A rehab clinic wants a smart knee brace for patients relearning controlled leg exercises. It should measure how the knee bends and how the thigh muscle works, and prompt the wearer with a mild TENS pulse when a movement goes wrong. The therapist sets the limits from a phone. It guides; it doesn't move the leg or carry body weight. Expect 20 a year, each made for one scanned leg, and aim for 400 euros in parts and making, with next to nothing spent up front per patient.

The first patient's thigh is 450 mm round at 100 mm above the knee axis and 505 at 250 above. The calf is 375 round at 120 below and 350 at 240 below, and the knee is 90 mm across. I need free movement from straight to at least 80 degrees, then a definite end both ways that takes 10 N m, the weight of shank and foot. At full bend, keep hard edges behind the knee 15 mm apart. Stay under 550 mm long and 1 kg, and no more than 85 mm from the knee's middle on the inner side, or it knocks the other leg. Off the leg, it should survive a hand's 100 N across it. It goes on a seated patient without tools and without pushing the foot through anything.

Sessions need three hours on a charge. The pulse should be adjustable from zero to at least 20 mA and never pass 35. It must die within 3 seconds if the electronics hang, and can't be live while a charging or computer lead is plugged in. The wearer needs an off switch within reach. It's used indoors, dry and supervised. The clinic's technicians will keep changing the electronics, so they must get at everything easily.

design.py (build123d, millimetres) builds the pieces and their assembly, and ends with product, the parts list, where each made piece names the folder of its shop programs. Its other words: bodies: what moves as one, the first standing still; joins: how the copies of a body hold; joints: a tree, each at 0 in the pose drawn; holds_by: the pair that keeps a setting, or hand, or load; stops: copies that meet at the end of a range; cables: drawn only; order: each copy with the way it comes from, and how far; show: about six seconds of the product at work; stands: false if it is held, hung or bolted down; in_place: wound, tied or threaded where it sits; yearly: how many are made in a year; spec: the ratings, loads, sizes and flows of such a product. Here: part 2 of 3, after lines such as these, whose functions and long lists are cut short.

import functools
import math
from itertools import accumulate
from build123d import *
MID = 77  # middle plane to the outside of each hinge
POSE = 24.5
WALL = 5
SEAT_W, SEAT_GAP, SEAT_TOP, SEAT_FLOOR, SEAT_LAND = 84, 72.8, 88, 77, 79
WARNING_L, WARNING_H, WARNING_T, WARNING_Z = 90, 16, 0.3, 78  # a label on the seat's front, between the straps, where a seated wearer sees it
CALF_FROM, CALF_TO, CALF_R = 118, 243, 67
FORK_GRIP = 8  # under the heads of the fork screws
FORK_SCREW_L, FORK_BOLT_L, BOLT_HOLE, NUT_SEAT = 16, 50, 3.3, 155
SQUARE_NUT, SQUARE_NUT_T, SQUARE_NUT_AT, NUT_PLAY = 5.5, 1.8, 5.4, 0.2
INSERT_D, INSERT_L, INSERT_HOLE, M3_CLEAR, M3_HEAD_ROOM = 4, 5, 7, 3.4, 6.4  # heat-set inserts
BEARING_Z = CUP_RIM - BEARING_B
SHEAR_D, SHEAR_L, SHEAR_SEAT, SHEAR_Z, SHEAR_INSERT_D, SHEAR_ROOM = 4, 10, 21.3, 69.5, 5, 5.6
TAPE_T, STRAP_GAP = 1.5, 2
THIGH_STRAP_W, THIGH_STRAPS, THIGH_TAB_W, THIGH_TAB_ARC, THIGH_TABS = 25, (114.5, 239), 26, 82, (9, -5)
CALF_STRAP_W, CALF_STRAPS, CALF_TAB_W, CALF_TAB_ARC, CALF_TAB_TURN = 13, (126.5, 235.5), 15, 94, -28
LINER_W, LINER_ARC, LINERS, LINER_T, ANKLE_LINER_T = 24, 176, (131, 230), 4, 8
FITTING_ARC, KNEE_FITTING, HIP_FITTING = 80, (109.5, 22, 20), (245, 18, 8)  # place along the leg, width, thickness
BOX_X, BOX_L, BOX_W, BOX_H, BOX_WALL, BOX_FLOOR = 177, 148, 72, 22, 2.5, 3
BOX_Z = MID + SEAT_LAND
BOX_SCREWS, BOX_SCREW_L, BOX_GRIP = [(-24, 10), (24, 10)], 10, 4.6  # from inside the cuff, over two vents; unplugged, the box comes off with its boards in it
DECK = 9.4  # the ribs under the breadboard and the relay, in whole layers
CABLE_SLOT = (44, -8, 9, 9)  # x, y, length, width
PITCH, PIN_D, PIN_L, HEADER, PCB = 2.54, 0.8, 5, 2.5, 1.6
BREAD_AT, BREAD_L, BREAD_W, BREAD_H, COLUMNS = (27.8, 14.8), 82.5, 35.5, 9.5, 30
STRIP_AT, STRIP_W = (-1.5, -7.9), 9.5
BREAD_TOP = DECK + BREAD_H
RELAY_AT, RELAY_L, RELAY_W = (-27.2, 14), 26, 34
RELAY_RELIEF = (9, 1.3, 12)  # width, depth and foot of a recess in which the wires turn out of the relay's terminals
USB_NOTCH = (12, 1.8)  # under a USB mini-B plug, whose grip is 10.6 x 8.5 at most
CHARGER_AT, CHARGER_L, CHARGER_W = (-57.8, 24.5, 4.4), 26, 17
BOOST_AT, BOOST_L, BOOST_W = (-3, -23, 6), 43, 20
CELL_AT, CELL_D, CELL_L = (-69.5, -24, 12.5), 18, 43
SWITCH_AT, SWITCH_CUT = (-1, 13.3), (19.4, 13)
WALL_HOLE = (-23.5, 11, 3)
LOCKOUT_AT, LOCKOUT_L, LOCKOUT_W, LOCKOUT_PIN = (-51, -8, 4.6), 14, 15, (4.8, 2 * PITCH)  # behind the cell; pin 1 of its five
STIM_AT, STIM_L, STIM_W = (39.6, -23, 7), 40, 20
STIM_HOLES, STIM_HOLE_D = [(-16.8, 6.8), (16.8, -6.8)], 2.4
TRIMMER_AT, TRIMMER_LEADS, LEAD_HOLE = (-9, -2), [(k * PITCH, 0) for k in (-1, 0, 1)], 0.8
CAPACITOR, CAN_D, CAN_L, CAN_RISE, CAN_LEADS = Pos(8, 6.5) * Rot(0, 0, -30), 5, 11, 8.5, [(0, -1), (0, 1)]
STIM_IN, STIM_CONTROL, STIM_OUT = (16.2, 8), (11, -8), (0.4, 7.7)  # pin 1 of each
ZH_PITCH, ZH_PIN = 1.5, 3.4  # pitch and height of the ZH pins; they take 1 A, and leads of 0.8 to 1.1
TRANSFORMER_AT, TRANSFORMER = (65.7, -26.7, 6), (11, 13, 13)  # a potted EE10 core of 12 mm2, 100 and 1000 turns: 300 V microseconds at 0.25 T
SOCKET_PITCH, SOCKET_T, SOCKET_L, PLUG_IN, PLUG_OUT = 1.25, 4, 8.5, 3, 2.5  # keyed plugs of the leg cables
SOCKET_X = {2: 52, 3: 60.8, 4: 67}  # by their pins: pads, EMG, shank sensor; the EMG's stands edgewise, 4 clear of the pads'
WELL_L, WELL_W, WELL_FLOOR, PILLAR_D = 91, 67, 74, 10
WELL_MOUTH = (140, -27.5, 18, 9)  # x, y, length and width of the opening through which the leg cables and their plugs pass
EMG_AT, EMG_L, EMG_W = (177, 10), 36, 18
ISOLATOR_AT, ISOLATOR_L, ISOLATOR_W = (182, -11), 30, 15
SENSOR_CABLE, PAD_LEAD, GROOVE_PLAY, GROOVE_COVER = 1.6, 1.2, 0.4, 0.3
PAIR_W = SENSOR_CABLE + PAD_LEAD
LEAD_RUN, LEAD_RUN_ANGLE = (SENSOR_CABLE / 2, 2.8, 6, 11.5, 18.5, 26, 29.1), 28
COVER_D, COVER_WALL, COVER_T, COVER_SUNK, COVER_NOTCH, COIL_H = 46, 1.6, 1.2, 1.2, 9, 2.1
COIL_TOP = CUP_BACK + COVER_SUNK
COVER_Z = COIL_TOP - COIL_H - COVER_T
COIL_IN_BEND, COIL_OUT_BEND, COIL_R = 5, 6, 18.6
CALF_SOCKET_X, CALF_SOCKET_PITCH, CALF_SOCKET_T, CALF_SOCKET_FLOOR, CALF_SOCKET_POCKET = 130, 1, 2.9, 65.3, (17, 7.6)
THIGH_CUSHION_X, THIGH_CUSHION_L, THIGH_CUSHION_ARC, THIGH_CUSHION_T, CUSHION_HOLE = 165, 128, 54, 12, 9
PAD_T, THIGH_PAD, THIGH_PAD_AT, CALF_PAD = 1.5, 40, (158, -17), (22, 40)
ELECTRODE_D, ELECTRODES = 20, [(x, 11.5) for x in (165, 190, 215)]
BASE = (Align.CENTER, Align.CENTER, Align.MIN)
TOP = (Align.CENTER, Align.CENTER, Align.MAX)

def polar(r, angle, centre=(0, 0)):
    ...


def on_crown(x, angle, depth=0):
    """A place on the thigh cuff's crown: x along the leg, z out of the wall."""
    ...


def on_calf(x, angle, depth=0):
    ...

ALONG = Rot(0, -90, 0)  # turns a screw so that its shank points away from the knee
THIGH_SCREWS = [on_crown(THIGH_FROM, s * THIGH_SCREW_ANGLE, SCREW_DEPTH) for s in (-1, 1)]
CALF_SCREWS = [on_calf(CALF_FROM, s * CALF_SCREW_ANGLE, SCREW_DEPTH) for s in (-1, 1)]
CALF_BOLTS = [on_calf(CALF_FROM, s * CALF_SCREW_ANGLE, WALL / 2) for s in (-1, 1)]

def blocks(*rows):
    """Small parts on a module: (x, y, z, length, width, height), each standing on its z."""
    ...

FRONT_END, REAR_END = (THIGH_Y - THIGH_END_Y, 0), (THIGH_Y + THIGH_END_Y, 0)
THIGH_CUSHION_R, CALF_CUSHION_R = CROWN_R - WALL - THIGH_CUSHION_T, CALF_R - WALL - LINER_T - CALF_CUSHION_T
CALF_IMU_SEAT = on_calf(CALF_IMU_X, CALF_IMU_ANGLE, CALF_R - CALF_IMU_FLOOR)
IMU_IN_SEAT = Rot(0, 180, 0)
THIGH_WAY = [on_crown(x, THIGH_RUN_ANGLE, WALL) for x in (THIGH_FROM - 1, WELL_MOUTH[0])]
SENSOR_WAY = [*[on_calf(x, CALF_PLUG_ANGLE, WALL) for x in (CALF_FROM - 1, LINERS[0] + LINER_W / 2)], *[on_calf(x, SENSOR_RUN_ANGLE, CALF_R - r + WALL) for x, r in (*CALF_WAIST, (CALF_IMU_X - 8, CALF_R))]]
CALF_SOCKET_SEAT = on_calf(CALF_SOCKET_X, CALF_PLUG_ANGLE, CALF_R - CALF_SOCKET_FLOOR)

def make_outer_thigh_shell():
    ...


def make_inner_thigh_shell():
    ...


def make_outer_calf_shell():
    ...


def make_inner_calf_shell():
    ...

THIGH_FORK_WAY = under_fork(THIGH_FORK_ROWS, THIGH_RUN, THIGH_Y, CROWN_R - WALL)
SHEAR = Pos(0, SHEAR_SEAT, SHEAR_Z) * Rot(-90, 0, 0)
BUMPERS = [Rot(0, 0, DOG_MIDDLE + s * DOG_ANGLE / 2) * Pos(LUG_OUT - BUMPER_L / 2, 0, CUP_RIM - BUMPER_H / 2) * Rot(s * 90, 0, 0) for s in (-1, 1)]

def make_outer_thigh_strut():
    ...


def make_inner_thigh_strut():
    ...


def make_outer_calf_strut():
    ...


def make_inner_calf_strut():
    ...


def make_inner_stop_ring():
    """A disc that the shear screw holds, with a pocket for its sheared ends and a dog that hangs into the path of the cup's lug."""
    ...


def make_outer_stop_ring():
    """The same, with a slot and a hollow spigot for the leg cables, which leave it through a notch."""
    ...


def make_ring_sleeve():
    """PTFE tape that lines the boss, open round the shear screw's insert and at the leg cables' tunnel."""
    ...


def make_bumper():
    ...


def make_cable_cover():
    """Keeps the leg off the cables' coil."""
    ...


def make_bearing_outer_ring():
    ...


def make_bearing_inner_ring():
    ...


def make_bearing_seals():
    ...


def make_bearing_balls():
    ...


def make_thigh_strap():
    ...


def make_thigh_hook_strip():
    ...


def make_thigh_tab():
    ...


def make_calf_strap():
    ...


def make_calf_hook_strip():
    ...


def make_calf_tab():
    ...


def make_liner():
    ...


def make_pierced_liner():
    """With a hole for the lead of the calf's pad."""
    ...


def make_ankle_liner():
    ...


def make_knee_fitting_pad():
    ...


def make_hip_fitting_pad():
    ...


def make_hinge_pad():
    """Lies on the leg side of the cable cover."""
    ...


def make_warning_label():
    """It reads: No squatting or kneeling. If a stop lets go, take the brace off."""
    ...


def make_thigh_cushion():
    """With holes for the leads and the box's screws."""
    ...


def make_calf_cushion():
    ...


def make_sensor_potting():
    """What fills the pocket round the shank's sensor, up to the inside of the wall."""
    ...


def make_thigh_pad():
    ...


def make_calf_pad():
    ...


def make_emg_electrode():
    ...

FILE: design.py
# ---------------------------------------------------------------- box
def make_box():
    inside_l, inside_w = BOX_L - 2 * BOX_WALL, BOX_W - 2 * BOX_WALL
    with BuildPart() as box:
        Box(BOX_L, BOX_W, BOX_H, align=BASE)
        chamfer(box.edges().group_by(Axis.Z)[0], 0.4)
        with Locations((0, 0, BOX_FLOOR)):
            Box(inside_l, inside_w, BOX_H, align=BASE, mode=Mode.SUBTRACT)
        # ribs, pads, saddles and posts that carry the electronics
        blocks(*[(BREAD_AT[0] + dx, BREAD_AT[1] + 1, 1, 3, BREAD_W, DECK - 1) for dx in (-38, -20, -2, 16)],
               (BREAD_AT[0] + 38, BREAD_AT[1] + 7, 1, 3, BREAD_W - 12, DECK - 1),  # short, so that the sockets' leads pass
               *[(STRIP_AT[0] + dx, STRIP_AT[1], 1, 10, STRIP_W - 1, DECK - 1) for dx in (-30, 0, 30)],
               *[(RELAY_AT[0], RELAY_AT[1] + dy, 1, RELAY_L - 2, 3, DECK - 1) for dy in (-13, 0, 15)],
               *[(CHARGER_AT[0] + dx, CHARGER_AT[1], 1, 3, CHARGER_W - 4, CHARGER_AT[2] - 1) for dx in (-10, 10)],  # air passes under the charger
               (CHARGER_AT[0] + CHARGER_L / 2 + 1.8, CHARGER_AT[1], 1, 3, 10, CHARGER_AT[2] + PCB - 1),  # takes the push of the charging plug
               *[(BOOST_AT[0] + dx, BOOST_AT[1], 1, 6, BOOST_W - 8, BOOST_AT[2] - 1) for dx in (-13, 13)],
               *[(LOCKOUT_AT[0] - 2, LOCKOUT_AT[1] + dy, 1, LOCKOUT_L - 6, 3.5, LOCKOUT_AT[2] - 1) for dy in (-5, 5)],
               (*TRANSFORMER_AT[:2], 1, TRANSFORMER[0] - 3, TRANSFORMER[1] - 3, TRANSFORMER_AT[2] - 1),
               *[(CELL_AT[0] + dx, CELL_AT[1] - 2.5, 1, 6, 15, 6) for dx in (14, 25)])
        with Locations(Pos(*CELL_AT) * Rot(0, 90, 0)):
            Cylinder(CELL_D / 2 + 0.05, CELL_L, align=BASE, mode=Mode.SUBTRACT)
        with Locations(*[(STIM_AT[0] + x, STIM_AT[1] + y, STIM_AT[2]) for x, y in STIM_HOLES]):
            Cylinder(2.7, STIM_AT[2] - 1, align=TOP)
            Cylinder(0.85, 5.8, align=TOP, mode=Mode.SUBTRACT)
        with Locations(*BOX_SCREWS):
            Cylinder(INSERT_D / 2 + 2.5, INSERT_HOLE + 1.2, align=BASE)
            Cylinder(INSERT_D / 2, INSERT_HOLE, align=BASE, mode=Mode.SUBTRACT)
        with BuildSketch():
            with Locations(CABLE_SLOT[:2]):
                RectangleRounded(*CABLE_SLOT[2:], 2)
        extrude(amount=BOX_FLOOR, mode=Mode.SUBTRACT)
        with BuildSketch(Plane.YZ.offset(-BOX_L / 2)):
            with Locations(SWITCH_AT):
                Rectangle(*SWITCH_CUT)
            with Locations(WALL_HOLE[:2]):
                Circle(WALL_HOLE[2] / 2)
            with Locations((CHARGER_AT[1], CHARGER_AT[2] + 3)):  # for a USB micro-B plug, whose grip is 10.6 x 8.5 at most
                RectangleRounded(11.5, 9.2, 2)
        extrude(amount=BOX_WALL, mode=Mode.SUBTRACT)
        width, depth, foot = RELAY_RELIEF
        with Locations((RELAY_AT[0] + RELAY_TERMINALS[2] / 2, inside_w / 2, foot)):
            Box(width, 2 * depth, BOX_H, align=BASE, mode=Mode.SUBTRACT)
        with Locations((BOX_L / 2, BREAD_AT[1] + NANO_Y, BOX_H)):
            Box(3 * BOX_WALL, *USB_NOTCH, align=TOP, mode=Mode.SUBTRACT)
    return box.part


def make_stimulator_board():
    with BuildPart() as board:
        with BuildSketch():
            Rectangle(STIM_L, STIM_W)
            with Locations(*STIM_HOLES):
                Circle(STIM_HOLE_D / 2, mode=Mode.SUBTRACT)
            with Locations(*[Pos(*TRIMMER_AT) * Pos(*p) for p in TRIMMER_LEADS], *[CAPACITOR * Pos(*p) for p in CAN_LEADS]):
                Circle(LEAD_HOLE / 2, mode=Mode.SUBTRACT)
        extrude(amount=PCB)
    return board.part


def make_lockout_board():
    with BuildPart() as board:
        Box(LOCKOUT_L, LOCKOUT_W, PCB, align=BASE)
    return board.part


# ---------------------------------------------------------------- bought modules, each in the parts that it shows
def column(i):
    return (i - (COLUMNS - 1) / 2) * PITCH


def row(k):
    """Rows count outward from the middle trench, 1 to 5 toward the rear and -1 to -5 toward the front."""
    return math.copysign(abs(k) + 0.5, k) * PITCH


def pins(points, up=0):
    with Locations(*points):
        with Locations((0, 0, -PIN_L)):
            Cylinder(PIN_D / 2, PIN_L + up, align=BASE)


def joints(points, z):
    with Locations(*[(x, y, z) for x, y in points]):
        Cone(0.85, 0.3, 1.2, align=BASE)


def plate(length, width, z=0, at=(0, 0), holes=(), hole_d=2):
    with BuildPart() as board:
        with BuildSketch(Plane.XY.offset(z)):
            with Locations(at):
                RectangleRounded(length, width, 0.6)
            if holes:
                with Locations(*holes):
                    Circle(hole_d / 2, mode=Mode.SUBTRACT)
        extrude(amount=PCB)
    return board.part


def socket_board(width, points, trench):
    with BuildPart() as board:
        Box(BREAD_L, width, BREAD_H, align=TOP)
        if trench:
            Box(BREAD_L, trench, 2, align=TOP, mode=Mode.SUBTRACT)
        with Locations(*points):
            Cylinder(PIN_D / 2, PIN_L + 1, align=TOP, mode=Mode.SUBTRACT)
    return board.part


def make_breadboard():
    return socket_board(BREAD_W, [(column(i), row(s * k)) for i in range(COLUMNS) for k in range(1, 6) for s in (-1, 1)], 2.6)


def make_power_strip():
    return socket_board(STRIP_W, [(column(i + 0.5), s * PITCH / 2) for i in range(COLUMNS - 1) if i % 6 < 5 for s in (-1, 1)], 0)


ON_BOARD = HEADER + PCB
NANO_PINS = [((i - 7) * PITCH, s * 3 * PITCH) for i in range(15) for s in (-1, 1)]
NANO_Y, USB_MOUTH, USB_Z = (row(3) + row(-2)) / 2, 23, ON_BOARD + 1.95


def make_controller_board():
    return plate(43.2, 17.8, HEADER, holes=[(x, y) for x in (-20.3, 20.3) for y in (-7.6, 7.6)], hole_d=1.6)


def make_controller_chips():
    with BuildPart() as chips:
        blocks(*[(0, s * 3 * PITCH, 0, 15 * PITCH, HEADER, HEADER) for s in (-1, 1)], (-18.8, 0, ON_BOARD, 5, 7.6, HEADER),
               *[(-8.2, y, ON_BOARD, 2, 1.2, 0.6) for y in (-3.6, -1.2, 1.2, 3.6)])
        with Locations(Pos(6.3, 0, ON_BOARD + 0.3) * Rot(0, 0, 45)):
            Box(7, 7, 1, align=BASE)
    return chips.part


def make_controller_contacts():
    with BuildPart() as metal:
        pins(NANO_PINS)
        joints(NANO_PINS, ON_BOARD)
        blocks((USB_MOUTH - 4.6, 0, ON_BOARD, 9.2, 7.7, 3.9), (-3.6, 0, ON_BOARD, 3.6, 6, 1.6), (-3.6, 0, ON_BOARD, 1.4, 2.6, 2.4),
               *[(-18.8 + x, y, ON_BOARD + HEADER, 0.64, 0.64, 5.5) for x in (-PITCH / 2, PITCH / 2) for y in (-PITCH, 0, PITCH)])
        with Locations((USB_MOUTH, 0, USB_Z)):  # USB mini-B
            Box(13, 6.8, 3, mode=Mode.SUBTRACT)
        with Locations(Pos(6.3, 0, ON_BOARD) * Rot(0, 0, 45)):
            Box(9, 6, 0.3, align=BASE)
            Box(6, 9, 0.3, align=BASE)
    return metal.part


def make_controller_lamp():
    with BuildPart() as lamp:
        blocks(*[(-12, y, ON_BOARD, 2, 1.2, 0.8) for y in (-3.6, -1.2, 1.2, 3.6)])
    return lamp.part


IMU_PINS = [((i - 3.5) * PITCH, -6.7) for i in range(8)]


def make_inertial_board():
    return plate(21, 16, holes=[(-8, 5.4), (8, 5.4)], hole_d=3)


def make_inertial_chips():
    with BuildPart() as chips:
        blocks((0.5, 0, PCB, 4, 4, 0.9), (-7.5, 0, PCB, 1.6, 3, 1.1), *[(x, y, PCB, 0.8, 1.6, 0.6) for x in (-4.6, -3.2, 4.2) for y in (-1.4, 2)])
    return chips.part


def make_inertial_lamp():
    with BuildPart() as lamp:
        blocks((7, -1.5, PCB, 1.2, 2, 0.7))
    return lamp.part


def make_inertial_capacitor():
    with BuildPart() as capacitor:
        blocks((1, 4.6, PCB, 3.5, 2.8, 1.6))
    return capacitor.part


def make_inertial_header():
    with BuildPart() as header:
        blocks((0, IMU_PINS[0][1], -HEADER, 8 * PITCH, HEADER, HEADER))
        pins([(x, y, -HEADER) for x, y in IMU_PINS])
        joints(IMU_PINS, PCB)
    return header.part


RADIO_PINS = [((i - 2.5) * PITCH, 0) for i in range(6)]


def make_radio_board():
    with BuildPart() as board:
        blocks((0, 0.6, 5, 16, PCB, 37), (0, -0.65, 14.5, 13, 0.9, 27))
    return board.part


def make_radio_chips():
    with BuildPart() as chips:
        blocks((0, 0, 2.5, 6 * PITCH, HEADER, HEADER), (0.5, -1.6, 18, 8, 1, 8), (0, -1.6, 28, 6, 1, 6), *[(x, -0.7, 9, 2.6, 1, 1.6) for x in (-4.5, 0, 4.5)])
    return chips.part


def make_radio_lamp():
    with BuildPart() as lamp:
        blocks((6.2, -0.6, 11.8, 2, 0.8, 1.2))
    return lamp.part


def make_radio_contacts():
    with BuildPart() as metal:
        pins(RADIO_PINS, 2.5)
        blocks(*[(s * 7, -0.5, 15 + 1.5 * k, 1, 0.6, 0.9) for s in (-1, 1) for k in range(13)], *[(x, -0.45, 5, 0.8, 0.5, 2.5) for x, y in RADIO_PINS],
               *[(x, -1.15, 37, 0.5, 0.1, 3.5) for x in range(-5, 6, 2)])
    return metal.part


def make_regulator_body():
    with BuildPart() as body:
        blocks((0, -0.4, 4, 10, 3.2, 9))
    return body.part


def make_regulator_tab():
    with BuildPart() as metal:
        with BuildSketch(Plane.XZ.offset(-1.2)) as tab:
            with Locations((0, 12)):
                Rectangle(10, 16)
            chamfer(tab.vertices().group_by(Axis.Y)[-1], 1.5)
            with Locations((0, 16.8)):
                Circle(1.85, mode=Mode.SUBTRACT)
        extrude(amount=-1.3)
        pins([(-PITCH, 0), (0, 0), (PITCH, 0)], 4)
    return metal.part


RELAY_HEADER_Y, RELAY_TERMINAL_Y, RELAY_TERMINALS, RELAY_ENTRY_Z, PLUG_L = -14.5, 12.8, (-5, 0, 5), 6, 10


def make_relay_board():
    with BuildPart() as board:
        add(plate(RELAY_L, RELAY_W, holes=[(x, y) for x in (-10.5, 10.5) for y in (-14.5, 14.5)], hole_d=3))
        blocks((2, RELAY_HEADER_Y, PCB, 3 * PITCH, HEADER, HEADER + PLUG_L), (-10, -6, PCB, 1.6, 3, 1.1), (-10, 0, PCB, 1.6, 3.6, 1.5))
    return board.part


def make_relay_case():
    with BuildPart() as case:
        blocks((0, -1, PCB, 15.5, 19, 15.5), (0, RELAY_TERMINAL_Y, PCB, 15, 7.5, 10))
        chamfer(case.edges().group_by(Axis.Z)[-1], 0.4)
        with Locations(*[(x, RELAY_TERMINAL_Y, PCB + 10) for x in RELAY_TERMINALS]):
            Cylinder(1.8, 2, align=TOP, mode=Mode.SUBTRACT)
        with Locations(*[(x, RELAY_TERMINAL_Y + 3.75, RELAY_ENTRY_Z) for x in RELAY_TERMINALS]):
            Box(3, 8, 3, mode=Mode.SUBTRACT)
    return case.part


def make_relay_screws():
    with BuildPart() as screws:
        with Locations(*[(x, RELAY_TERMINAL_Y, PCB + 8) for x in RELAY_TERMINALS]):
            Cylinder(1.7, 1.5, align=BASE)
            with Locations((0, 0, 1.5)):
                Box(0.6, 4, 1.2, mode=Mode.SUBTRACT)
    return screws.part


def make_charger_board():
    return plate(CHARGER_L, CHARGER_W)


def make_charger_chips():
    with BuildPart() as chips:
        blocks((-2.5, 1, PCB, 5, 4, 1.5), (6, -3, PCB, 3, 4.4, 1.1), (6, 3, PCB, 1.6, 3, 1.1))
    return chips.part


def make_charger_contacts():
    with BuildPart() as metal:
        blocks((-10.7, 0, PCB, 5.6, 7.5, 2.8), *[(x, 6.5, PCB, 2, 1.2, 0.7) for x in (-7, -3.5, 0, 3.5)], *[(2.5, y, PCB, 1.6, 0.8, 0.6) for y in (-4, -1.5, 1, 3.5)],
               *[(-2.5 + x, 1 + s * 2.6, PCB, 0.5, 1.2, 0.7) for x in (-1.9, -0.6, 0.6, 1.9) for s in (-1, 1)])
        with Locations((-13.5, 0, PCB + 1.4)):  # USB micro-B
            Box(9, 6.9, 1.9, mode=Mode.SUBTRACT)
    return metal.part


def make_converter_board():
    with BuildPart() as board:
        add(plate(BOOST_L, BOOST_W))
        blocks((-6.5, 7, PCB, 9.5, 4.8, 10))
    return board.part


def make_converter_coil():
    with BuildPart() as coil:
        blocks((-4.5, -3, PCB, 12, 12, 7), (7, -2, PCB, 8.5, 10, 4.5))
        fillet(coil.edges().filter_by(Axis.Z), 1)
    return coil.part


def make_converter_capacitors():
    with BuildPart() as cans:
        with Locations((-16, 2.5, PCB), (17, 2, PCB)):
            Cylinder(4, 10, align=BASE)
        fillet(cans.edges().group_by(Axis.Z)[-1], 0.6)
        with Locations((-10, 7.8, PCB + 10)):
            Cylinder(1.1, 1.5, align=BASE)
    return cans.part


def cell_part(start, end, round_at=None):
    with BuildPart() as part:
        with Locations((0, 0, start)):
            Cylinder(CELL_D / 2, end - start, align=BASE)
        if round_at is not None:
            fillet(part.edges().filter_by(GeomType.CIRCLE).sort_by(Axis.Z)[round_at], 2)
    return part.part


def make_cell_protection():
    return cell_part(0, 9.5, 0)


def make_cell():
    return cell_part(9.5, CELL_L - 6.5)


def make_cell_cap():
    return cell_part(CELL_L - 6.5, CELL_L, -1)


SWITCH_DEPTH, SWITCH_TAB_L, SWITCH_TABS, SWITCH_TILT = 12.5, 7.5, (0, 7), 10


def make_switch_housing():
    with BuildPart() as housing:
        Box(21, 15, 2, align=BASE)
        fillet(housing.edges().filter_by(Axis.Z), 1)
        chamfer(housing.faces().sort_by(Axis.Z)[-1].edges(), 0.5)
        Box(18.9, 12.7, SWITCH_DEPTH, align=TOP)
        with BuildSketch(Plane.XZ):  # snap wedges
            Polygon((9.4, -BOX_WALL + 0.7), (10.15, -BOX_WALL - 0.4), (9.4, -8), align=None)
            mirror(about=Plane.YZ)
        extrude(amount=2.9, both=True)
        with Locations((0, 0, -4.6)):
            Box(16.9, 11.3, 10, align=BASE, mode=Mode.SUBTRACT)
        with Locations(Location((0, 0, 1), (90, 0, 0))):
            Cylinder(0.65, 12.2, mode=Mode.SUBTRACT)
        with Locations(*[(x, 0, -SWITCH_DEPTH) for x in SWITCH_TABS]):
            Box(0.8, 4.8, SWITCH_TAB_L, align=TOP)
    return housing.part


def make_switch_rocker():
    r, top = 8.3, 1.3
    rise = r * math.tan(math.radians(SWITCH_TILT))
    with BuildPart() as level:
        with BuildSketch(Plane.XZ):
            Circle(r)
            Polygon((0, top), (-r, top + rise), (-r, -2), (r, -2), (r, top + rise), align=None, mode=Mode.INTERSECT)
        extrude(amount=5.5, both=True)
        Cylinder(0.6, 12.1, rotation=(90, 0, 0))
    with BuildPart() as rocker:
        with Locations(Location((0, 0, 1), (0, -SWITCH_TILT, 0))):
            add(level.part)
    return rocker.part


def make_jumper_plug():
    with BuildPart() as plug:
        blocks((PLUG_L / 2 - HEADER / 2, 0, 0, PLUG_L, HEADER, HEADER))
        pins([(0, 0)])
    return plug.part


def make_trimmer():
    with BuildPart() as trimmer:
        Box(9.5, 4.8, 10, align=BASE)
        with Locations((-3.5, 1, 10)):
            Cylinder(1.1, 1.5, align=BASE)
        with Locations(*TRIMMER_LEADS):
            Cylinder(0.3, PCB + 1, align=TOP)
    return trimmer.part


def make_capacitor():
    """It lies on its bent leads, above the small parts."""
    with BuildPart() as capacitor:
        with Locations(Pos(1.5, 0, CAN_RISE) * Rot(0, 90, 0)):
            Cylinder(CAN_D / 2, CAN_L, align=BASE)
        fillet(capacitor.edges().filter_by(GeomType.CIRCLE), 0.6)
        for x, y in CAN_LEADS:
            with BuildLine(Plane.XZ.offset(-y)) as lead:
                FilletPolyline((x, -PCB - 1), (x, CAN_RISE), (2, CAN_RISE), radius=1)
            with BuildSketch(Plane.XY.offset(-PCB - 1)):
                with Locations((x, y)):
                    Circle(0.3)
            sweep(path=lead.line)
    return capacitor.part


def make_pulse_transformer():
    with BuildPart() as case:
        Box(*TRANSFORMER, align=BASE)
        chamfer(case.edges().group_by(Axis.Z)[-1], 0.4)
    return case.part


def make_emg_board():
    with BuildPart() as board:
        add(plate(EMG_L, EMG_W))
        blocks((-6, 0, PCB, 5, 4, 1.5), (5, 0, PCB, 8.7, 4, 1.5))
    return board.part


def make_emg_isolator():
    with BuildPart() as board:
        add(plate(ISOLATOR_L, ISOLATOR_W))
        blocks((-1, -3.5, PCB, 7.5, 5.9, 2.7), (-1, 3.7, PCB, 7.5, 6.5, 2.7))
    return board.part


def axial_part(columns, diameter, length):
    """It lies on the breadboard, with its leads so many columns apart."""
    span, rise = columns * PITCH, diameter / 2 + 0.3
    with BuildPart() as part:
        with Locations(Pos(0, 0, rise) * Rot(0, 90, 0)):
            Cylinder(diameter / 2, length)
            fillet(part.edges().filter_by(GeomType.CIRCLE), 0.4)
            Cylinder(0.25, span)
        pins([(-span / 2, 0), (span / 2, 0)], rise + 0.4)
    return part.part


def make_resistor():
    return axial_part(2, 1.8, 3.2)


def make_blocking_diode():
    return axial_part(4, 2.6, 5)


def plug_section(poles, pitch, thick, more=0):
    """A cut corner lets the plug in one way round only."""
    with BuildSketch() as section:
        Rectangle(poles * pitch + 1.7 + more, thick - 1.2 + more)
        chamfer(section.vertices().group_by(Axis.Y)[0].sort_by(Axis.X)[0], 0.7)
    return section.sketch


def make_leg_socket(poles, pitch=SOCKET_PITCH, thick=SOCKET_T):
    """Its origin is the middle of its mouth."""
    with BuildPart() as socket:
        Box(poles * pitch + 3, thick, SOCKET_L, align=TOP)
        extrude(plug_section(poles, pitch, thick), -PLUG_IN, mode=Mode.SUBTRACT)
    return socket.part


def make_leg_plug(poles, pitch=SOCKET_PITCH, thick=SOCKET_T):
    with BuildPart() as plug:
        extrude(plug_section(poles, pitch, thick, 0.04), -PLUG_IN)
        extrude(plug_section(poles, pitch, thick, 0.4), PLUG_OUT)
    return plug.part


USB_GRIP = [(2.5, 10, 7.5), (5.5, 10.6, 8), (9, 12, 8), (15, 12.5, 8), (18.5, 10.5, 7), (20.5, 7, 6)]  # along, width, height
USB_TAIL = 29


def make_usb_plug_shell():
    with BuildPart() as shell:
        with Locations((USB_GRIP[0][0], 0, 0)):
            Box(8.5, 6.84, 3.04, align=(Align.MAX, Align.CENTER, Align.CENTER))
    return shell.part


def make_usb_plug_grip():
    with BuildPart() as grip:
        for x, w, h in USB_GRIP:
            with BuildSketch(Plane.YZ.offset(x)):
                RectangleRounded(w, h, 2)
        loft(ruled=True)
        with Locations(Pos(USB_GRIP[-1][0], 0, 0) * Rot(0, 90, 0)):
            Cylinder(2.2, USB_TAIL - USB_GRIP[-1][0], align=BASE)
            with Locations(*[(0, 0, 1.2 + 2 * k) for k in range(4)]):
                Cylinder(2.8, 1.2, align=BASE)
    return grip.part


def make_usb_a_plug():
    with BuildPart() as plug:
        Box(24, 15.5, 7.5, align=(Align.MIN, Align.CENTER, Align.CENTER))
        fillet(plug.edges().filter_by(Axis.X), 2)
        with Locations((24, 0, 0)):
            Box(12, 12, 4.5, align=(Align.MIN, Align.CENTER, Align.CENTER))
    return plug.part


# ---------------------------------------------------------------- standard parts
def make_cap_screw(length):
    """ISO 4762 M3"""
    with BuildPart() as screw:
        Cylinder(2.75, 3, align=BASE)
        Cylinder(1.5, length, align=TOP)
        chamfer([screw.edges().group_by(Axis.Z)[k][0] for k in (0, -1)], 0.3)
        with BuildSketch(Plane.XY.offset(3)):
            RegularPolygon(1.25, 6, major_radius=False)
        extrude(amount=-1.65, mode=Mode.SUBTRACT)
    return screw.part


def make_tapping_screw(diameter, length, head_d, head_h):
    point = 0.8 * diameter
    with BuildPart() as screw:
        Cylinder(head_d / 2, head_h, align=BASE)
        fillet(screw.edges().group_by(Axis.Z)[-1], 0.4 * head_h)
        Cylinder(diameter / 2, length - point, align=TOP)
        with Locations((0, 0, point - length)):
            Cone(0.1 * diameter, diameter / 2, point, align=TOP)
        with Locations((0, 0, head_h)):
            Box(diameter, 0.5, head_h, mode=Mode.SUBTRACT)
            Box(0.5, diameter, head_h, mode=Mode.SUBTRACT)
    return screw.part


def make_insert(thread, outside):
    with BuildPart() as insert:
        Cylinder(outside / 2, INSERT_L, align=TOP)
        Cylinder(thread / 2, INSERT_L, align=TOP, mode=Mode.SUBTRACT)
    return insert.part


def make_square_nut():
    """DIN 562 M3"""
    with BuildPart() as nut:
        Box(SQUARE_NUT, SQUARE_NUT, SQUARE_NUT_T, align=TOP)
        Cylinder(1.5, SQUARE_NUT_T, align=TOP, mode=Mode.SUBTRACT)
    return nut.part


def make_shear_screw():
    """DIN 551 M4, nylon"""
    with BuildPart() as screw:
        Cylinder(SHEAR_D / 2, SHEAR_L, align=TOP)
        chamfer(screw.edges().group_by(Axis.Z)[0], 0.5)
        Box(SHEAR_D, 0.6, 1.4, align=TOP, mode=Mode.SUBTRACT)
    return screw.part


def make_nut():
    """ISO 10511 M3, with a nylon insert"""
    with BuildPart() as nut:
        with BuildSketch():
            RegularPolygon(2.75, 6, major_radius=False)
        extrude(amount=2.4)
        Cylinder(2.6, 4, align=BASE)
        fillet(nut.edges().group_by(Axis.Z)[-1], 0.4)
        Cylinder(1.5, 4, align=BASE, mode=Mode.SUBTRACT)
    return nut.part


# ---------------------------------------------------------------- places
THIGH = Pos(0, 0, MID)
CALF = THIGH * Rot(0, 0, 180 - POSE)
FLIP = Rot(180, 0, 0)
BOX = Pos(BOX_X, 0, BOX_Z)
BREAD = BOX * Pos(*BREAD_AT, BREAD_TOP)
STRIP = BOX * Pos(*STRIP_AT, BREAD_TOP)
# Columns of the breadboard that hold the controller's pins, behind the trench and in front of it
REAR_GND, FIVE_VOLTS, SCL, SDA, A2, A1, A0, THREE_VOLTS = 16, 18, 21, 22, 24, 25, 26, 28
FRONT_GND, D2, D3, D4, D5 = 18, 19, 20, 21, 22
NANO = BREAD * Pos(column(22), NANO_Y, 0)
THIGH_IMU = BREAD * Pos(column(3.5), row(-5) - IMU_PINS[0][1], HEADER)
CALF_IMU = CALF * CALF_IMU_SEAT * IMU_IN_SEAT
RADIO = BREAD * Pos(column(8.5), row(2), 0)
REGULATOR = BREAD * Pos(column(2), row(5), 0)
RELAY = BOX * Pos(*RELAY_AT, DECK)
CHARGER, BOOST, STIM = BOX * Pos(*CHARGER_AT), BOX * Pos(*BOOST_AT), BOX * Pos(*STIM_AT)
LOCKOUT = BOX * Pos(*LOCKOUT_AT)
CELL = BOX * Pos(*CELL_AT) * Rot(0, 90, 0)
SWITCH = BOX * Location(Plane((-BOX_L / 2, *SWITCH_AT), x_dir=(0, 1, 0), z_dir=(-1, 0, 0)))
USB = NANO * Pos(USB_MOUTH, 0, USB_Z)
USB_A = Pos(312, -105, 3.75)

EMG, ISOLATOR = THIGH * Pos(*EMG_AT, WELL_FLOOR), THIGH * Pos(*ISOLATOR_AT, WELL_FLOOR)
TRANSFORMER_BASE = BOX * Pos(*TRANSFORMER_AT)
SOCKETS = {poles: BOX * Pos(x, BREAD_AT[1] - (BREAD_W + SOCKET_T) / 2, BREAD_TOP) for poles, x in SOCKET_X.items()}
SOCKETS[3] = SOCKETS[3] * Pos(0, (SOCKET_T - 3 * SOCKET_PITCH - 3) / 2, 0) * Rot(0, 0, 90)
CALF_SOCKET = CALF * CALF_SOCKET_SEAT * Pos(0, 0, -CALF_SOCKET_T / 2) * ALONG * Rot(0, 0, 90)
HINGES = [THIGH, THIGH * Rot(0, 180, 0)]
THIGH_ENDS = [Pos(0, *FRONT_END) * FLIP, Pos(0, *REAR_END)]
THIGH_PAD_BACK = THIGH * on_crown(*THIGH_PAD_AT, WALL + THIGH_CUSHION_T)
CALF_PAD_BACK = CALF * on_calf(LINERS[0], LEAD_RUN_ANGLE, CALF_R - CALF_CUSHION_R)
ELECTRODE_BACKS = [THIGH * on_crown(x, a, WALL + THIGH_CUSHION_T) for x, a in ELECTRODES]
BEARINGS = [THIGH * side * Pos(0, 0, BEARING_Z) for side in (Location(), FLIP)]
PLUGS = [STRIP * Pos(column(12.5), -PITCH / 2, 0) * Rot(0, 0, 180), STRIP * Pos(column(20.5), PITCH / 2, 0) * Rot(0, 0, -55),
         BREAD * Pos(column(FRONT_GND), row(-5), 0) * Rot(0, 0, -90), BREAD * Pos(column(D2), row(-4), 0) * Rot(0, 0, -90)]


def below(place):
    """The same place on the inner side of the leg, for a part that lies along x."""
    return Location(Plane((place.position.X, place.position.Y, -place.position.Z), x_dir=(1, 0, 0), z_dir=Plane(place).z_dir.rotate(Axis.Y, 180)))


FORK_PLACES = [*[THIGH * p for p in THIGH_SCREWS], *[THIGH * below(p) for p in THIGH_SCREWS], *[CALF * p for p in CALF_SCREWS]]
BOLT_PLACES = [CALF * below(p) for p in CALF_BOLTS]

if __name__ == "__main__":
    insert, box_screw, nut, square_nut = make_insert(3, INSERT_D), make_cap_screw(BOX_SCREW_L), make_nut(), make_square_nut()
    shear_insert, shear_screw, bumper, ring_sleeve = make_insert(SHEAR_D, SHEAR_INSERT_D), make_shear_screw(), make_bumper(), make_ring_sleeve()
    fork_screw, fork_bolt, board_screw = make_cap_screw(FORK_SCREW_L), make_cap_screw(FORK_BOLT_L), make_tapping_screw(2.2, 6.5, 4.2, 1.8)
    outer_ring, inner_ring, seals, balls = make_bearing_outer_ring(), make_bearing_inner_ring(), make_bearing_seals(), make_bearing_balls()
    thigh_strap, thigh_tab, calf_strap, calf_tab = make_thigh_strap(), make_thigh_tab(), make_calf_strap(), make_calf_tab()
    thigh_hooks, calf_hooks, ankle_liner, knee_pad, hip_pad = make_thigh_hook_strip(), make_calf_hook_strip(), make_ankle_liner(), make_knee_fitting_pad(), make_hip_fitting_pad()
    inertial_board, inertial_chips, inertial_capacitor, inertial_lamp = make_inertial_board(), make_inertial_chips(), make_inertial_capacitor(), make_inertial_lamp()
    electrode, jumper_plug = make_emg_electrode(), make_jumper_plug()
    assembly = Compound(children=[
        THIGH * make_inner_thigh_shell(),  # Inner thigh shell-1
        THIGH * make_outer_thigh_shell(),  # Outer thigh shell-1
        CALF * make_inner_calf_shell(),  # Inner calf shell-1
        CALF * make_outer_calf_shell(),  # Outer calf shell-1
        THIGH * make_inner_thigh_strut(),  # Inner thigh strut-1
        THIGH * make_outer_thigh_strut(),  # Outer thigh strut-1
        CALF * make_inner_calf_strut(),  # Inner calf strut-1
        CALF * make_outer_calf_strut(),  # Outer calf strut-1
        *[p * outer_ring for p in BEARINGS],  # Bearing outer ring
        *[p * inner_ring for p in BEARINGS],  # Bearing inner ring
        *[p * seals for p in BEARINGS],  # Bearing seals
        *[p * balls for p in BEARINGS],  # Bearing balls
        *[p * Pos(SQUARE_NUT_AT, 0, 0) * ALONG * square_nut for p in FORK_PLACES],  # Rim nut
        *[p * Pos(-FORK_GRIP, 0, 0) * ALONG * fork_screw for p in FORK_PLACES],  # Fork screw
        *[p * Pos(-FORK_GRIP, 0, 0) * ALONG * fork_bolt for p in BOLT_PLACES],  # Fork bolt
        *[p * Pos(NUT_SEAT - CALF_FROM, 0, 0) * Rot(0, 90, 0) * nut for p in BOLT_PLACES],  # Fork nut
        HINGES[0] * make_outer_stop_ring(),  # Outer stop ring-1
        HINGES[1] * make_inner_stop_ring(),  # Inner stop ring-1
        *[hinge * p * bumper for hinge in HINGES for p in BUMPERS],  # Bumper
        *[hinge * SHEAR * shear_insert for hinge in HINGES],  # Hinge insert
        *[hinge * ring_sleeve for hinge in HINGES],  # Ring sleeve
        *[hinge * SHEAR * shear_screw for hinge in HINGES],  # Shear screw
        *[THIGH * Pos(x, 0, 0) * thigh_strap for x in THIGH_STRAPS],  # Thigh strap
        *[THIGH * Pos(x, 0, 0) * thigh_hooks for x in THIGH_STRAPS],  # Thigh hook strip
        *[THIGH * Pos(x, *FRONT_END) * Rot(a, 0, 0) * thigh_tab for x, a in zip(THIGH_STRAPS, THIGH_TABS)],  # Thigh tab
        *[CALF * Pos(x, 0, 0) * calf_strap for x in CALF_STRAPS],  # Calf strap
        *[CALF * Pos(x, 0, 0) * calf_hooks for x in CALF_STRAPS],  # Calf hook strip
        *[CALF * Pos(x, 0, 0) * Rot(CALF_TAB_TURN, 0, 0) * calf_tab for x in CALF_STRAPS],  # Calf tab
        CALF * Pos(LINERS[0], 0, 0) * make_pierced_liner(),  # Pierced liner-1
        CALF * Pos(LINERS[0], 0, 0) * FLIP * make_liner(),  # Liner-1
        *[CALF * Pos(LINERS[1], 0, 0) * Rot(a, 0, 0) * ankle_liner for a in (0, 180)],  # Ankle liner
        *[THIGH * Pos(KNEE_FITTING[0], 0, 0) * end * knee_pad for end in THIGH_ENDS],  # Knee fitting pad
        *[THIGH * Pos(HIP_FITTING[0], 0, 0) * end * hip_pad for end in THIGH_ENDS],  # Hip fitting pad
        CALF * Pos(0, 0, COVER_Z) * make_cable_cover(),  # Cable cover-1
        CALF * Pos(0, 0, COVER_Z - TAPE_T) * make_hinge_pad(),  # Hinge pad-1
        THIGH * Pos(THIGH_CUSHION_X, 0, 0) * make_thigh_cushion(),  # Thigh cushion-1
        CALF * Pos(LINERS[0], 0, 0) * Rot(-LEAD_RUN_ANGLE, 0, 0) * make_calf_cushion(),  # Calf cushion-1
        THIGH_PAD_BACK * make_thigh_pad(),  # Thigh pad-1
        CALF_PAD_BACK * make_calf_pad(),  # Calf pad-1
        *[p * electrode for p in ELECTRODE_BACKS],  # EMG electrode
        EMG * make_emg_board(),  # EMG board-1
        ISOLATOR * make_emg_isolator(),  # EMG isolator-1
        CALF * CALF_IMU_SEAT * make_sensor_potting(),  # Sensor potting-1
        CALF_SOCKET * make_leg_socket(4, CALF_SOCKET_PITCH, CALF_SOCKET_T),  # Calf socket-1
        CALF_SOCKET * make_leg_plug(4, CALF_SOCKET_PITCH, CALF_SOCKET_T),  # Calf plug-1
        BOX * make_box(),  # Box-1
        THIGH * Pos(BOX_X, -SEAT_W / 2, WARNING_Z) * Rot(90, 0, 0) * make_warning_label(),  # Warning label-1
        *[BOX * Pos(*p) * FLIP * insert for p in BOX_SCREWS],  # Box insert
        *[BOX * Pos(*p, -BOX_GRIP) * FLIP * box_screw for p in BOX_SCREWS],  # Box screw
        BREAD * make_breadboard(),  # Breadboard-1
        STRIP * make_power_strip(),  # Power strip-1
        NANO * make_controller_board(),  # Controller board-1
        NANO * make_controller_chips(),  # Controller chips-1
        NANO * make_controller_contacts(),  # Controller contacts-1
        NANO * make_controller_lamp(),  # Controller lamp-1
        *[p * inertial_board for p in (THIGH_IMU, CALF_IMU)],  # Inertial board
        *[p * inertial_chips for p in (THIGH_IMU, CALF_IMU)],  # Inertial chips
        *[p * inertial_capacitor for p in (THIGH_IMU, CALF_IMU)],  # Inertial capacitor
        *[p * inertial_lamp for p in (THIGH_IMU, CALF_IMU)],  # Inertial lamp
        THIGH_IMU * make_inertial_header(),  # Inertial header-1
        RADIO * make_radio_board(),  # Radio board-1
        RADIO * make_radio_chips(),  # Radio chips-1
        RADIO * make_radio_lamp(),  # Radio lamp-1
        RADIO * make_radio_contacts(),  # Radio contacts-1
        REGULATOR * make_regulator_body(),  # Regulator body-1
        REGULATOR * make_regulator_tab(),  # Regulator tab-1
        RELAY * make_relay_board(),  # Relay board-1
        RELAY * make_relay_case(),  # Relay case-1
        RELAY * make_relay_screws(),  # Relay terminals-1
        CHARGER * make_charger_board(),  # Charger board-1
        CHARGER * make_charger_chips(),  # Charger chips-1
        CHARGER * make_charger_contacts(),  # Charger contacts-1
        LOCKOUT * make_lockout_board(),  # Lockout board-1
        BOOST * make_converter_board(),  # Converter board-1
        BOOST * make_converter_coil(),  # Converter coil-1
        BOOST * make_converter_capacitors(),  # Converter capacitors-1
        CELL * make_cell(),  # Cell-1
        CELL * make_cell_protection(),  # Cell protection-1
        CELL * make_cell_cap(),  # Cell cap-1
        SWITCH * make_switch_housing(),  # Switch housing-1
        SWITCH * make_switch_rocker(),  # Switch rocker-1
        STIM * make_stimulator_board(),  # Stimulator board-1
        *[STIM * Pos(*p, PCB) * board_screw for p in STIM_HOLES],  # Board screw
        STIM * Pos(*TRIMMER_AT, PCB) * make_trimmer(),  # Trimmer-1
        STIM * CAPACITOR * Pos(0, 0, PCB) * make_capacitor(),  # Capacitor-1
        TRANSFORMER_BASE * make_pulse_transformer(),  # Pulse transformer-1
        BREAD * Pos(column(3), row(3), 0) * make_blocking_diode(),  # Blocking diode-1
        BREAD * Pos(column(11), row(3), 0) * make_resistor(),  # Upper divider resistor-1
        BREAD * Pos(column(9), row(4), 0) * make_resistor(),  # Lower divider resistor-1
        BREAD * Pos(column(10), row(-3), 0) * make_resistor(),  # Cell sense resistor-1
        SOCKETS[2] * make_leg_socket(2),  # Pad socket-1
        SOCKETS[2] * make_leg_plug(2),  # Pad plug-1
        SOCKETS[3] * make_leg_socket(3),  # EMG socket-1
        SOCKETS[3] * make_leg_plug(3),  # EMG plug-1
        SOCKETS[4] * make_leg_socket(4),  # Sensor socket-1
        SOCKETS[4] * make_leg_plug(4),  # Sensor plug-1
        *[p * jumper_plug for p in PLUGS],  # Jumper plug
        USB * make_usb_plug_shell(),  # USB plug shell-1
        USB * make_usb_plug_grip(),  # USB plug grip-1
        USB_A * make_usb_a_plug(),  # USB A plug-1
    ])


def at(place, x=0, y=0, z=0):
    return [round(v, 2) for v in (place * Pos(x, y, z)).position]


def toward(place, x, y, z):
    return [round(v, 4) for v in (place * Pos(x, y, z)).position - place.position]


def copies(name, *numbers):
    return [f"{name}-{n}" for n in numbers or (1,)]


def printed(name, material="PLA"):
    return {name: {"folder": name.lower().replace(" ", "_"), "material": material, "finish": "#1d3274 plastic"}}


def cut(name, finish, material="fabric"):
    return {name: {"folder": name.lower().replace(" ", "_"), "material": material, "finish": finish}}


def unit(bought, *parts):
    return {name: {"bought": bought, "material": material, "finish": finish, "grams": grams} for name, material, finish, grams in parts}


def put(names, way, travel):
    return {"put": names, "from": way, "travel": travel}


def hinge_steps(side, n, way):
    ring = [{"put": [f"{side} stop ring-1"]}, put(copies("Bumper", 2 * n - 1, 2 * n), way, 15)]
    return [{"group": f"{side.lower()} stop", "steps": ring}, {"put": [f"{side} thigh strut-1"]}, put([f"Hinge insert-{n}"], [0, 1, 0], 15), {"put": [f"Ring sleeve-{n}"], "in_place": "wound"}, put([f"@{side.lower()} stop"], way, 25), put([f"Shear screw-{n}"], [0, 1, 0], 20),
            put([f"Bearing {part}-{n}" for part in ("inner ring", "outer ring", "seals", "balls")], way, 20), put([f"{side} calf strut-1"], way, 25)]


def nut_steps(*numbers):
    return [put([f"Rim nut-{n}"], toward(FORK_PLACES[n - 1], 0, 0, 1), 10) for n in numbers]


UP, DOWN, KNEE_WARD = [0, 0, 1], [0, 0, -1], [-1, 0, 0]
TO_ANKLE, FROM_ANKLE = toward(CALF, 1, 0, 0), toward(CALF, -1, 0, 0)
BLACK, PCB_BLUE, TIN = "black plastic", "#14508c plastic", "nickel"
CALF_SENSOR = ["Inertial board-2", "Inertial chips-2", "Inertial capacitor-2", "Inertial lamp-2"]
AXIAL_PARTS = ["Blocking diode-1", "Upper divider resistor-1", "Lower divider resistor-1", "Cell sense resistor-1"]
LEG_PLUGS = ("Pad", "EMG", "Sensor")
SIDES = ((1, "Outer"), (2, "Inner"))


def cable(d, colour, *corners, calf=(), sweep=12):
    """A cable that runs through rounded corners, and on through those that move with the calf; sweep is their largest radius in diameters."""
    p = [Vector(c) for c in (*corners, *calf)]
    ways = [(b - a).normalized() for a, b in zip(p, p[1:])]
    bend = [0, *(math.tan(math.radians(u.get_angle(v)) / 2) for u, v in zip(ways, ways[1:])), 0]
    room = [(p[k + 1] - p[k]).length / (bend[k] + bend[k + 1]) for k in range(len(ways))]
    marks = [(0, p[0], ways[0])]
    for k in range(1, len(ways)):
        back = bend[k] * min(room[k - 1], room[k], sweep * d)
        marks += [(k, p[k] - ways[k - 1] * back, ways[k - 1]), (k, p[k] + ways[k] * back, ways[k])]
    marks.append((len(ways), p[-1], ways[-1]))
    kept = [m for m, after in zip(marks, marks[1:]) if (after[1] - m[1]).length > 0.6 or m is marks[0]] + marks[-1:]
    kept = [m for k, m in enumerate(kept) if k != 1 or (m[1] - p[0]).length > 0.6]
    return {"d": d, "finish": f"{colour} plastic", "through": [["calf" if k >= len(corners) else "thigh", [round(v, 2) for v in spot], [round(v, 3) for v in way]] for k, spot, way in kept]}


def hole(i, k, up=0):
    return at(BREAD, column(i), row(k), up)


def rail(i, side, up=0):
    return at(STRIP, column(i + 0.5), side * PITCH / 2, up)


def link(start, end, *over, rise=3.4):
    """A wire link between two holes of the breadboard."""
    top = start[2] + rise
    return cable(1, RED, start, (*start[:2], top), *[(*p, top) for p in over], (*end[:2], top), end)


def plug_end(n, out=0):
    return at(PLUGS[n], PLUG_L - HEADER / 2 + out, 0, HEADER / 2)


def flat_link(start, end, *over):
    """A link that is laid flat before the modules above it are plugged in."""
    top = start[2] + 0.5
    return cable(1, RED, (*start[:2], top), *[(*p, top) for p in over], (*end[:2], top))


def stim_pin(n, up=ZH_PIN):
    return at(STIM, STIM_IN[0] + n * ZH_PITCH, STIM_IN[1], PCB + up)


def lockout_pin(n, up=PCB):
    return at(LOCKOUT, LOCKOUT_PIN[0], LOCKOUT_PIN[1] - n * PITCH, up)


def control_pin(n, up=ZH_PIN):
    return at(STIM, STIM_CONTROL[0] - n * ZH_PITCH, STIM_CONTROL[1], PCB + up)


def pole(poles, n, z):
    return at(SOCKETS[poles], (n - (poles - 1) / 2) * SOCKET_PITCH, 0, z)


def pigtail(poles, n, low, *corners):
    """A socket's lead, which comes along the box's floor at the height low and rises into it."""
    end = pole(poles, n, -SOCKET_L)
    return cable(PIGTAIL, RED, *corners[:-1], *[(*corners[-1], BOX_Z + low)], (*end[:2], BOX_Z + low), end, sweep=3.2)


def under_the_board(poles, n, i, x):
    """From a hole behind the controller, down behind the breadboard, and forward between its ribs."""
    start, behind = hole(i, 4), BOX_W / 2 - BOX_WALL - 0.48
    return pigtail(poles, n, 6.5, start, hole(i, 4, 3.2), (x, behind, start[2] + 3.2), (x, behind))


def over_the_board(poles, n, low, start, lane, y):
    """From a hole in front, along its lane, and down beside the floor's slot."""
    top, x = start[2] + 4, BOX_X + CABLE_SLOT[0] + 3.8
    return pigtail(poles, n, low, start, (*start[:2], top), (start[0] + 7, lane, top), (x - 6, lane, top), (x, y, top), (x, y))


def to_plug(d, end, rise, riser):
    """From a plug, in an arch, and down through the box's floor into the well."""
    top = end[2] + rise
    return [end, (*end[:2], top), (*riser, top), (*riser, MID + WELL_FLOOR + d / 2 + 0.1)]


def coil(y):
    """A leg cable's marks from the spigot's notch to the cover's, y to the right of the pair's middle. The coil's inner turn goes with the thigh, its outer end with the calf."""
    def mark(body, centre, r, angle, turn=1):
        return [body, [round(v, 2) for v in (*polar(r + turn * y, angle, centre), COIL_Z)], [round(v, 3) for v in (*polar(1, angle + turn * 90), 0)]]

    first, lead = (-COIL_IN_BEND, -COIL_IN_BEND), math.degrees(math.asin(COIL_OUT_BEND / (COIL_R + COIL_OUT_BEND)))
    inner, start, end = math.hypot(*first) + COIL_IN_BEND, 225, 180 - POSE - lead + 720
    turns = [mark("thigh" if k < 9 else "calf", (0, 0), inner + (COIL_R - inner) * k / 16, start + (end - start) * k / 16) for k in range(17) if k not in (9, 10)]
    return [*[mark("thigh", first, COIL_IN_BEND, a) for a in (135, 180)], *turns, mark("calf", polar(COIL_R + COIL_OUT_BEND, end), COIL_OUT_BEND, 270 - POSE, -1)]


def leg_cable(d, side, plug, lane, fork_way, *ends):
    """Along the well, the shell's groove and the outer fork's front arm, down the stop ring's spigot, round the coil, and along the calf's grooves."""
    y, sunk, low, hung = side * (PAIR_W - d) / 2, d / 2 + GROOVE_COVER - 0.1, plug[-1][2], SENSOR_CABLE / 2 + 0.15
    well = [(plug[-1][0], lane, low), (WELL_MOUTH[0] + 22, lane, low), (WELL_MOUTH[0] + 5, WELL_MOUTH[1] + y, low)]
    sunken = [at(THIGH * p, 0, y, SENSOR_SUNK) for p in (THIGH_WAY[1] * Pos(-5, 0, 0), *THIGH_FORK_WAY[:-3:-1])]
    free = [at(THIGH * p, 0, y, -hung) for p in (*THIGH_FORK_WAY[-3:1:-1], THIGH_FORK_WAY[0])]
    above = cable(d, SOOT, *plug, *well, *sunken, *free, (18, y, free[-1][2]), (0, y, free[-1][2]), (0, y, COIL_Z), (-COIL_IN_BEND, y, COIL_Z), sweep=3.1)
    beyond = cable(d, SOOT, calf=[at(CALF * fork_way[0], 9, 0, sunk), *[at(CALF * p, z=sunk) for p in fork_way[1:]], *ends], sweep=3.1)
    return {**above, "through": [*above["through"], *coil(y), *beyond["through"]]}


def through_cushion(d, back, *corners):
    """A lead from the well to the back of a pad or electrode."""
    down = toward(back, 0, 0, 1)
    return cable(d, SOOT, *corners, at(back, z=(corners[-1][2] - back.position.Z) / down[2]), at(back), sweep=3.2)


RED, BLUE, NAVY, WHITE, YELLOW, ORANGE, PURPLE, SOOT = "#d02020", "#2f74d0", "#222a66", "#eeeeee", "#e0d880", "#f07030", "#7a2450", "#141414"
RELAY_TOP, RELAY_ENTRY_Y, RELAY_TURN_Y = PCB + HEADER + PLUG_L, RELAY_TERMINAL_Y + 3.75, RELAY_TERMINAL_Y + 7.25
PIGTAIL = 0.8
THIGH_LEAD = to_plug(PAD_LEAD, pole(2, 0, PLUG_OUT), 4, (BOX_X + 44.6, -7.2))
EMG_LEADS = [to_plug(PIGTAIL, pole(3, n, PLUG_OUT), 6.2, (BOX_X + 41.4, -6.1 + n)) for n in range(3)]
SENSOR_SUNK, COIL_Z, FLAT = SENSOR_CABLE / 2 + GROOVE_COVER - 0.1, MID + COIL_TOP - COIL_H / 2, BOX_Z + BOX_FLOOR + PIGTAIL / 2 + 0.1
SENSOR_END = at(CALF * SENSOR_WAY[-1], -3, 0, SENSOR_SUNK)

# Rails: cell 3.7 V, 0.7 A at most, through its protection and the charger's, and cut off by the rocker switch, which is the wearer's stop.
# The controller reads the cell on A2, through 10 kilohm, and ends the session at 3.3 V; the converter works down to 2.7 V and then locks out.
# Step-up converter 7.5 V, 0.2 A: the power strip, and through the relay's normally open contact the stimulator, so that a loss of power ends the stimulus.
# Regulator 5 V, 0.2 A: controller, radio, both inertial sensors, EMG isolator and relay coil. A diode in its input keeps USB's 5 V off the stimulator, so the rocker stops that in any case.
# USB is for programming and charging. The 5 V of either socket turns off a transistor on the lockout board, between the rocker and the converter: with a live lead plugged in, the stimulator
# has no supply whatever the rocker and the program do, and the charger has only the cell to fill. A dead lead doesn't trip it, so each socket still needs a switch that the plug itself opens. Nothing that touches the skin shares USB's ground: the pads lie behind the transformer, the electrodes behind the isolator.
# Controller: radio on D4 and, through a divider of 1 and 2 kilohm, on D5, which leaves RX and TX to USB; EMG on A0; relay on D2; the stimulator's level on D3, read back on A1.
# Both inertial sensors are on SCL and SDA: the shank's at 0x68, the thigh's at 0x69, by a link from AD0 to 3.3 V. There is no motor, brake or encoder.
# Stimulator: 80 Hz pulses of 30 to 100 microseconds from a current sink. The phone sets 0 to 25 mA through 1 kilohm of leg (30 at most through any), in steps of 0.1 mA, and each prompt is ramped up from 0.
# The level lasts only while the program toggles D3, so a hung controller ends the stimulus within 2 seconds; it also sags when a pad lifts, at which the controller opens the relay
CABLES = [
    cable(1.3, RED, (114, -15.2, 170), (125, -12, 174), (122.5, 11, 177), (129.5, 26, 171), at(CHARGER, 11.3, 2.5, PCB)),  # cell plus
    cable(1.3, NAVY, (114, -15.9, 165), (126, -12, 166), (127, 4, 176), (129.5, 21, 172), at(CHARGER, 11.3, -2, PCB)),  # cell minus
    cable(1.3, RED, at(CHARGER, 11.3, 6.5, PCB), (131.5, 31, 169), (135, 19, 169.3), (134, 6, 169.3), at(SWITCH, SWITCH_TABS[1], 0, -SWITCH_DEPTH - SWITCH_TAB_L)),  # charger to switch
    cable(1.3, RED, at(SWITCH, 0, 0, -SWITCH_DEPTH - SWITCH_TAB_L), lockout_pin(0, 8.7), lockout_pin(0), sweep=4),  # switch to the lockout board
    cable(1.3, RED, lockout_pin(4), lockout_pin(4, 9), (139.5, -14.3, 169.6), (139.5, -14.3, 160.2), (194.5, -14.3, 160.2), (195, -24, 160.2), at(BOOST, 19.5, -8, 0)),  # lockout board to converter
    cable(1.3, NAVY, at(CHARGER, 11.3, -6.5, PCB), (130.5, 17, 174), (135.3, 0, 174), (135.3, 0, 160.2), (135.3, -13, 160.2), (186, -13, 160.2), at(BOOST, 19.5, 8.4, 0), sweep=4),  # charger minus to converter
    cable(PIGTAIL, RED, at(CHARGER, -11.3, 7.3, -PIGTAIL / 2), at(CHARGER, -3, 7.3, -PIGTAIL / 2), (116, -5.5, FLAT), lockout_pin(1, -PIGTAIL / 2), sweep=4),  # 5 V of the charger's USB socket, from its IN+ pad, to the lockout board
    cable(PIGTAIL, NAVY, at(CHARGER, 11.3, -7.3, -PIGTAIL / 2), (133.9, 4, FLAT), (133.9, -8, FLAT), lockout_pin(2, -PIGTAIL / 2)),  # its ground
    cable(PIGTAIL, RED, at(NANO, 14, 0, HEADER - PIGTAIL / 2), at(NANO, 23.5, 0, HEADER - PIGTAIL / 2), (247.4, 17.3, FLAT), (247.4, -2.5, FLAT), (140.5, -2.5, FLAT), (137.5, -6, 163.5), (134, -10.5, 164.3), lockout_pin(3),
          sweep=3.2),  # 5 V of the controller's USB socket, from under its board
    cable(1.3, ORANGE, plug_end(0), plug_end(0, 7.5), (153.5, -18, 175), at(BOOST, -20.6, 5.5, PCB)),  # converter minus to the strip
    cable(1.3, RED, plug_end(1), plug_end(1, 7), (198.5, -30, 173), (180, -28, 172), (158.5, -28.5, 173.5), at(BOOST, -18, -6, PCB)),  # converter plus to the strip
    cable(1.1, WHITE, at(RELAY, 0, RELAY_ENTRY_Y, RELAY_ENTRY_Z), at(RELAY, 0, RELAY_TURN_Y, RELAY_ENTRY_Z), at(RELAY, 0, RELAY_TURN_Y, 15), (135.5, 31, 180), (137, 8, 180), (150, -12, 180), (152.5, -27, 175), at(BOOST, -19.5, -8, PCB), sweep=5),  # converter plus to the relay's common contact
    cable(1.1, WHITE, at(RELAY, RELAY_TERMINALS[2], RELAY_ENTRY_Y, RELAY_ENTRY_Z), at(RELAY, RELAY_TERMINALS[2], RELAY_TURN_Y, RELAY_ENTRY_Z), at(RELAY, RELAY_TERMINALS[2], RELAY_TURN_Y, 15), (164, 31, 181), (164.5, 8, 182), (155, -11, 179),
          (153.5, -24, 177), (164, -32, 174), (183, -31.5, 174), (207, -21, 178), (225, -14, 180), stim_pin(0, 14), stim_pin(0)),  # its normally open contact to the stimulator
    cable(1.1, SOOT, at(BOOST, -20.6, 8.5, PCB), (151.8, -19, 168), (152.5, -32, 172.5), (205, -32, 172.5), (222, -26, 175), (231, -27, 178), stim_pin(1, 15), stim_pin(1)),  # stimulator minus
    cable(1, ORANGE, hole(D3, -4), hole(D3, -4, 5.5), (220, -21, 181.5), control_pin(0, 16), control_pin(0)),  # its level
    cable(1, RED, hole(12, -5), hole(12, -5, 6), (212, -18, 180), control_pin(2, 16), control_pin(2)),  # and the level read back
    cable(1.5, YELLOW, at(STIM, *STIM_OUT, PCB), at(STIM, *STIM_OUT, 13), (230, -11, 176), (241.5, -11.5, 173), at(TRANSFORMER_BASE, -1.2, TRANSFORMER[1] / 2, 11)),  # stimulator to transformer
    cable(1.5, YELLOW, at(STIM, STIM_OUT[0] - PITCH, STIM_OUT[1], PCB), at(STIM, STIM_OUT[0] - PITCH, STIM_OUT[1], 15.5), (229, -10.5, 179), (245, -9.5, 175), at(TRANSFORMER_BASE, 2, TRANSFORMER[1] / 2, 11)),
    *[pigtail(2, n, 7.2, at(TRANSFORMER_BASE, 2.5 * n - 2, TRANSFORMER[1] / 2, 1.2), (240.7 + 2.5 * n, -12.2 + n, BOX_Z + 7.2), (228.4 + 1.25 * n, -12.2 + n)) for n in (1, 0)],  # its isolated side to the pads' socket
    cable(1.3, ORANGE, at(RELAY, 2, RELAY_HEADER_Y, RELAY_TOP), (152.5, -2, 184), (165, -21, 181), (186, -21, 182), (192, -4, 184), (197, 16, 184), (203, 30, 181), hole(FIVE_VOLTS, 5, 4), hole(FIVE_VOLTS, 5)),  # relay 5 V
    cable(1.3, BLUE, at(RELAY, 2 + PITCH, RELAY_HEADER_Y, RELAY_TOP), (155.5, -2, 184.5), (168, -27, 182), (183, -33, 180), (207, -31, 179), plug_end(2, 15), plug_end(2)),  # relay minus
    cable(1.3, PURPLE, at(RELAY, 2 - PITCH, RELAY_HEADER_Y, RELAY_TOP), (149.5, -2, 183.5), (160, -21, 179), (190, -26, 177.5), (214, -32, 177.5), plug_end(3, 14), plug_end(3)),  # relay signal
    link(rail(10, 1), hole(5, 4), (164.8, 2), (165, 20), rise=4.6),  # through the diode to the regulator
    link(rail(25, -1), hole(FRONT_GND, -3), (204, 1)),  # ground
    link(hole(2, 1), hole(REAR_GND, 5), (180.5, 20), (181, 31.5), (200, 31.5)),  # regulator's ground
    link(hole(3, 4), hole(FIVE_VOLTS, 4), (182, 26.2), (187, 31), (203, 32), rise=4.6),  # regulator out
    link(hole(3, 1), hole(7, 4), (180, 25)),  # radio 5 V
    link(hole(8, 5), hole(REAR_GND, 4), (198, 28)),  # radio ground
    link(hole(9, 1), hole(D4, -4), (195, 3), rise=4.6),  # radio sends
    link(hole(12, 1), hole(D5, -3), (199.5, 5.5)),  # radio receives, through the divider
    link(hole(7, 1), hole(13, -3), (191, 15)),  # 5 V for the leg's sockets
    cable(1, RED, at(BOOST, 19.5, -6, PCB), at(BOOST, 19.5, -6, 17.5), hole(9, -5, 4.6), hole(9, -5), sweep=4),  # the cell's voltage
    flat_link(hole(11, -1), hole(A2, 1), (206, 14), (224, 14)), flat_link(hole(12, -1), hole(A1, 1), (206, 15.2), (227, 15.2)),  # cell and level to their inputs
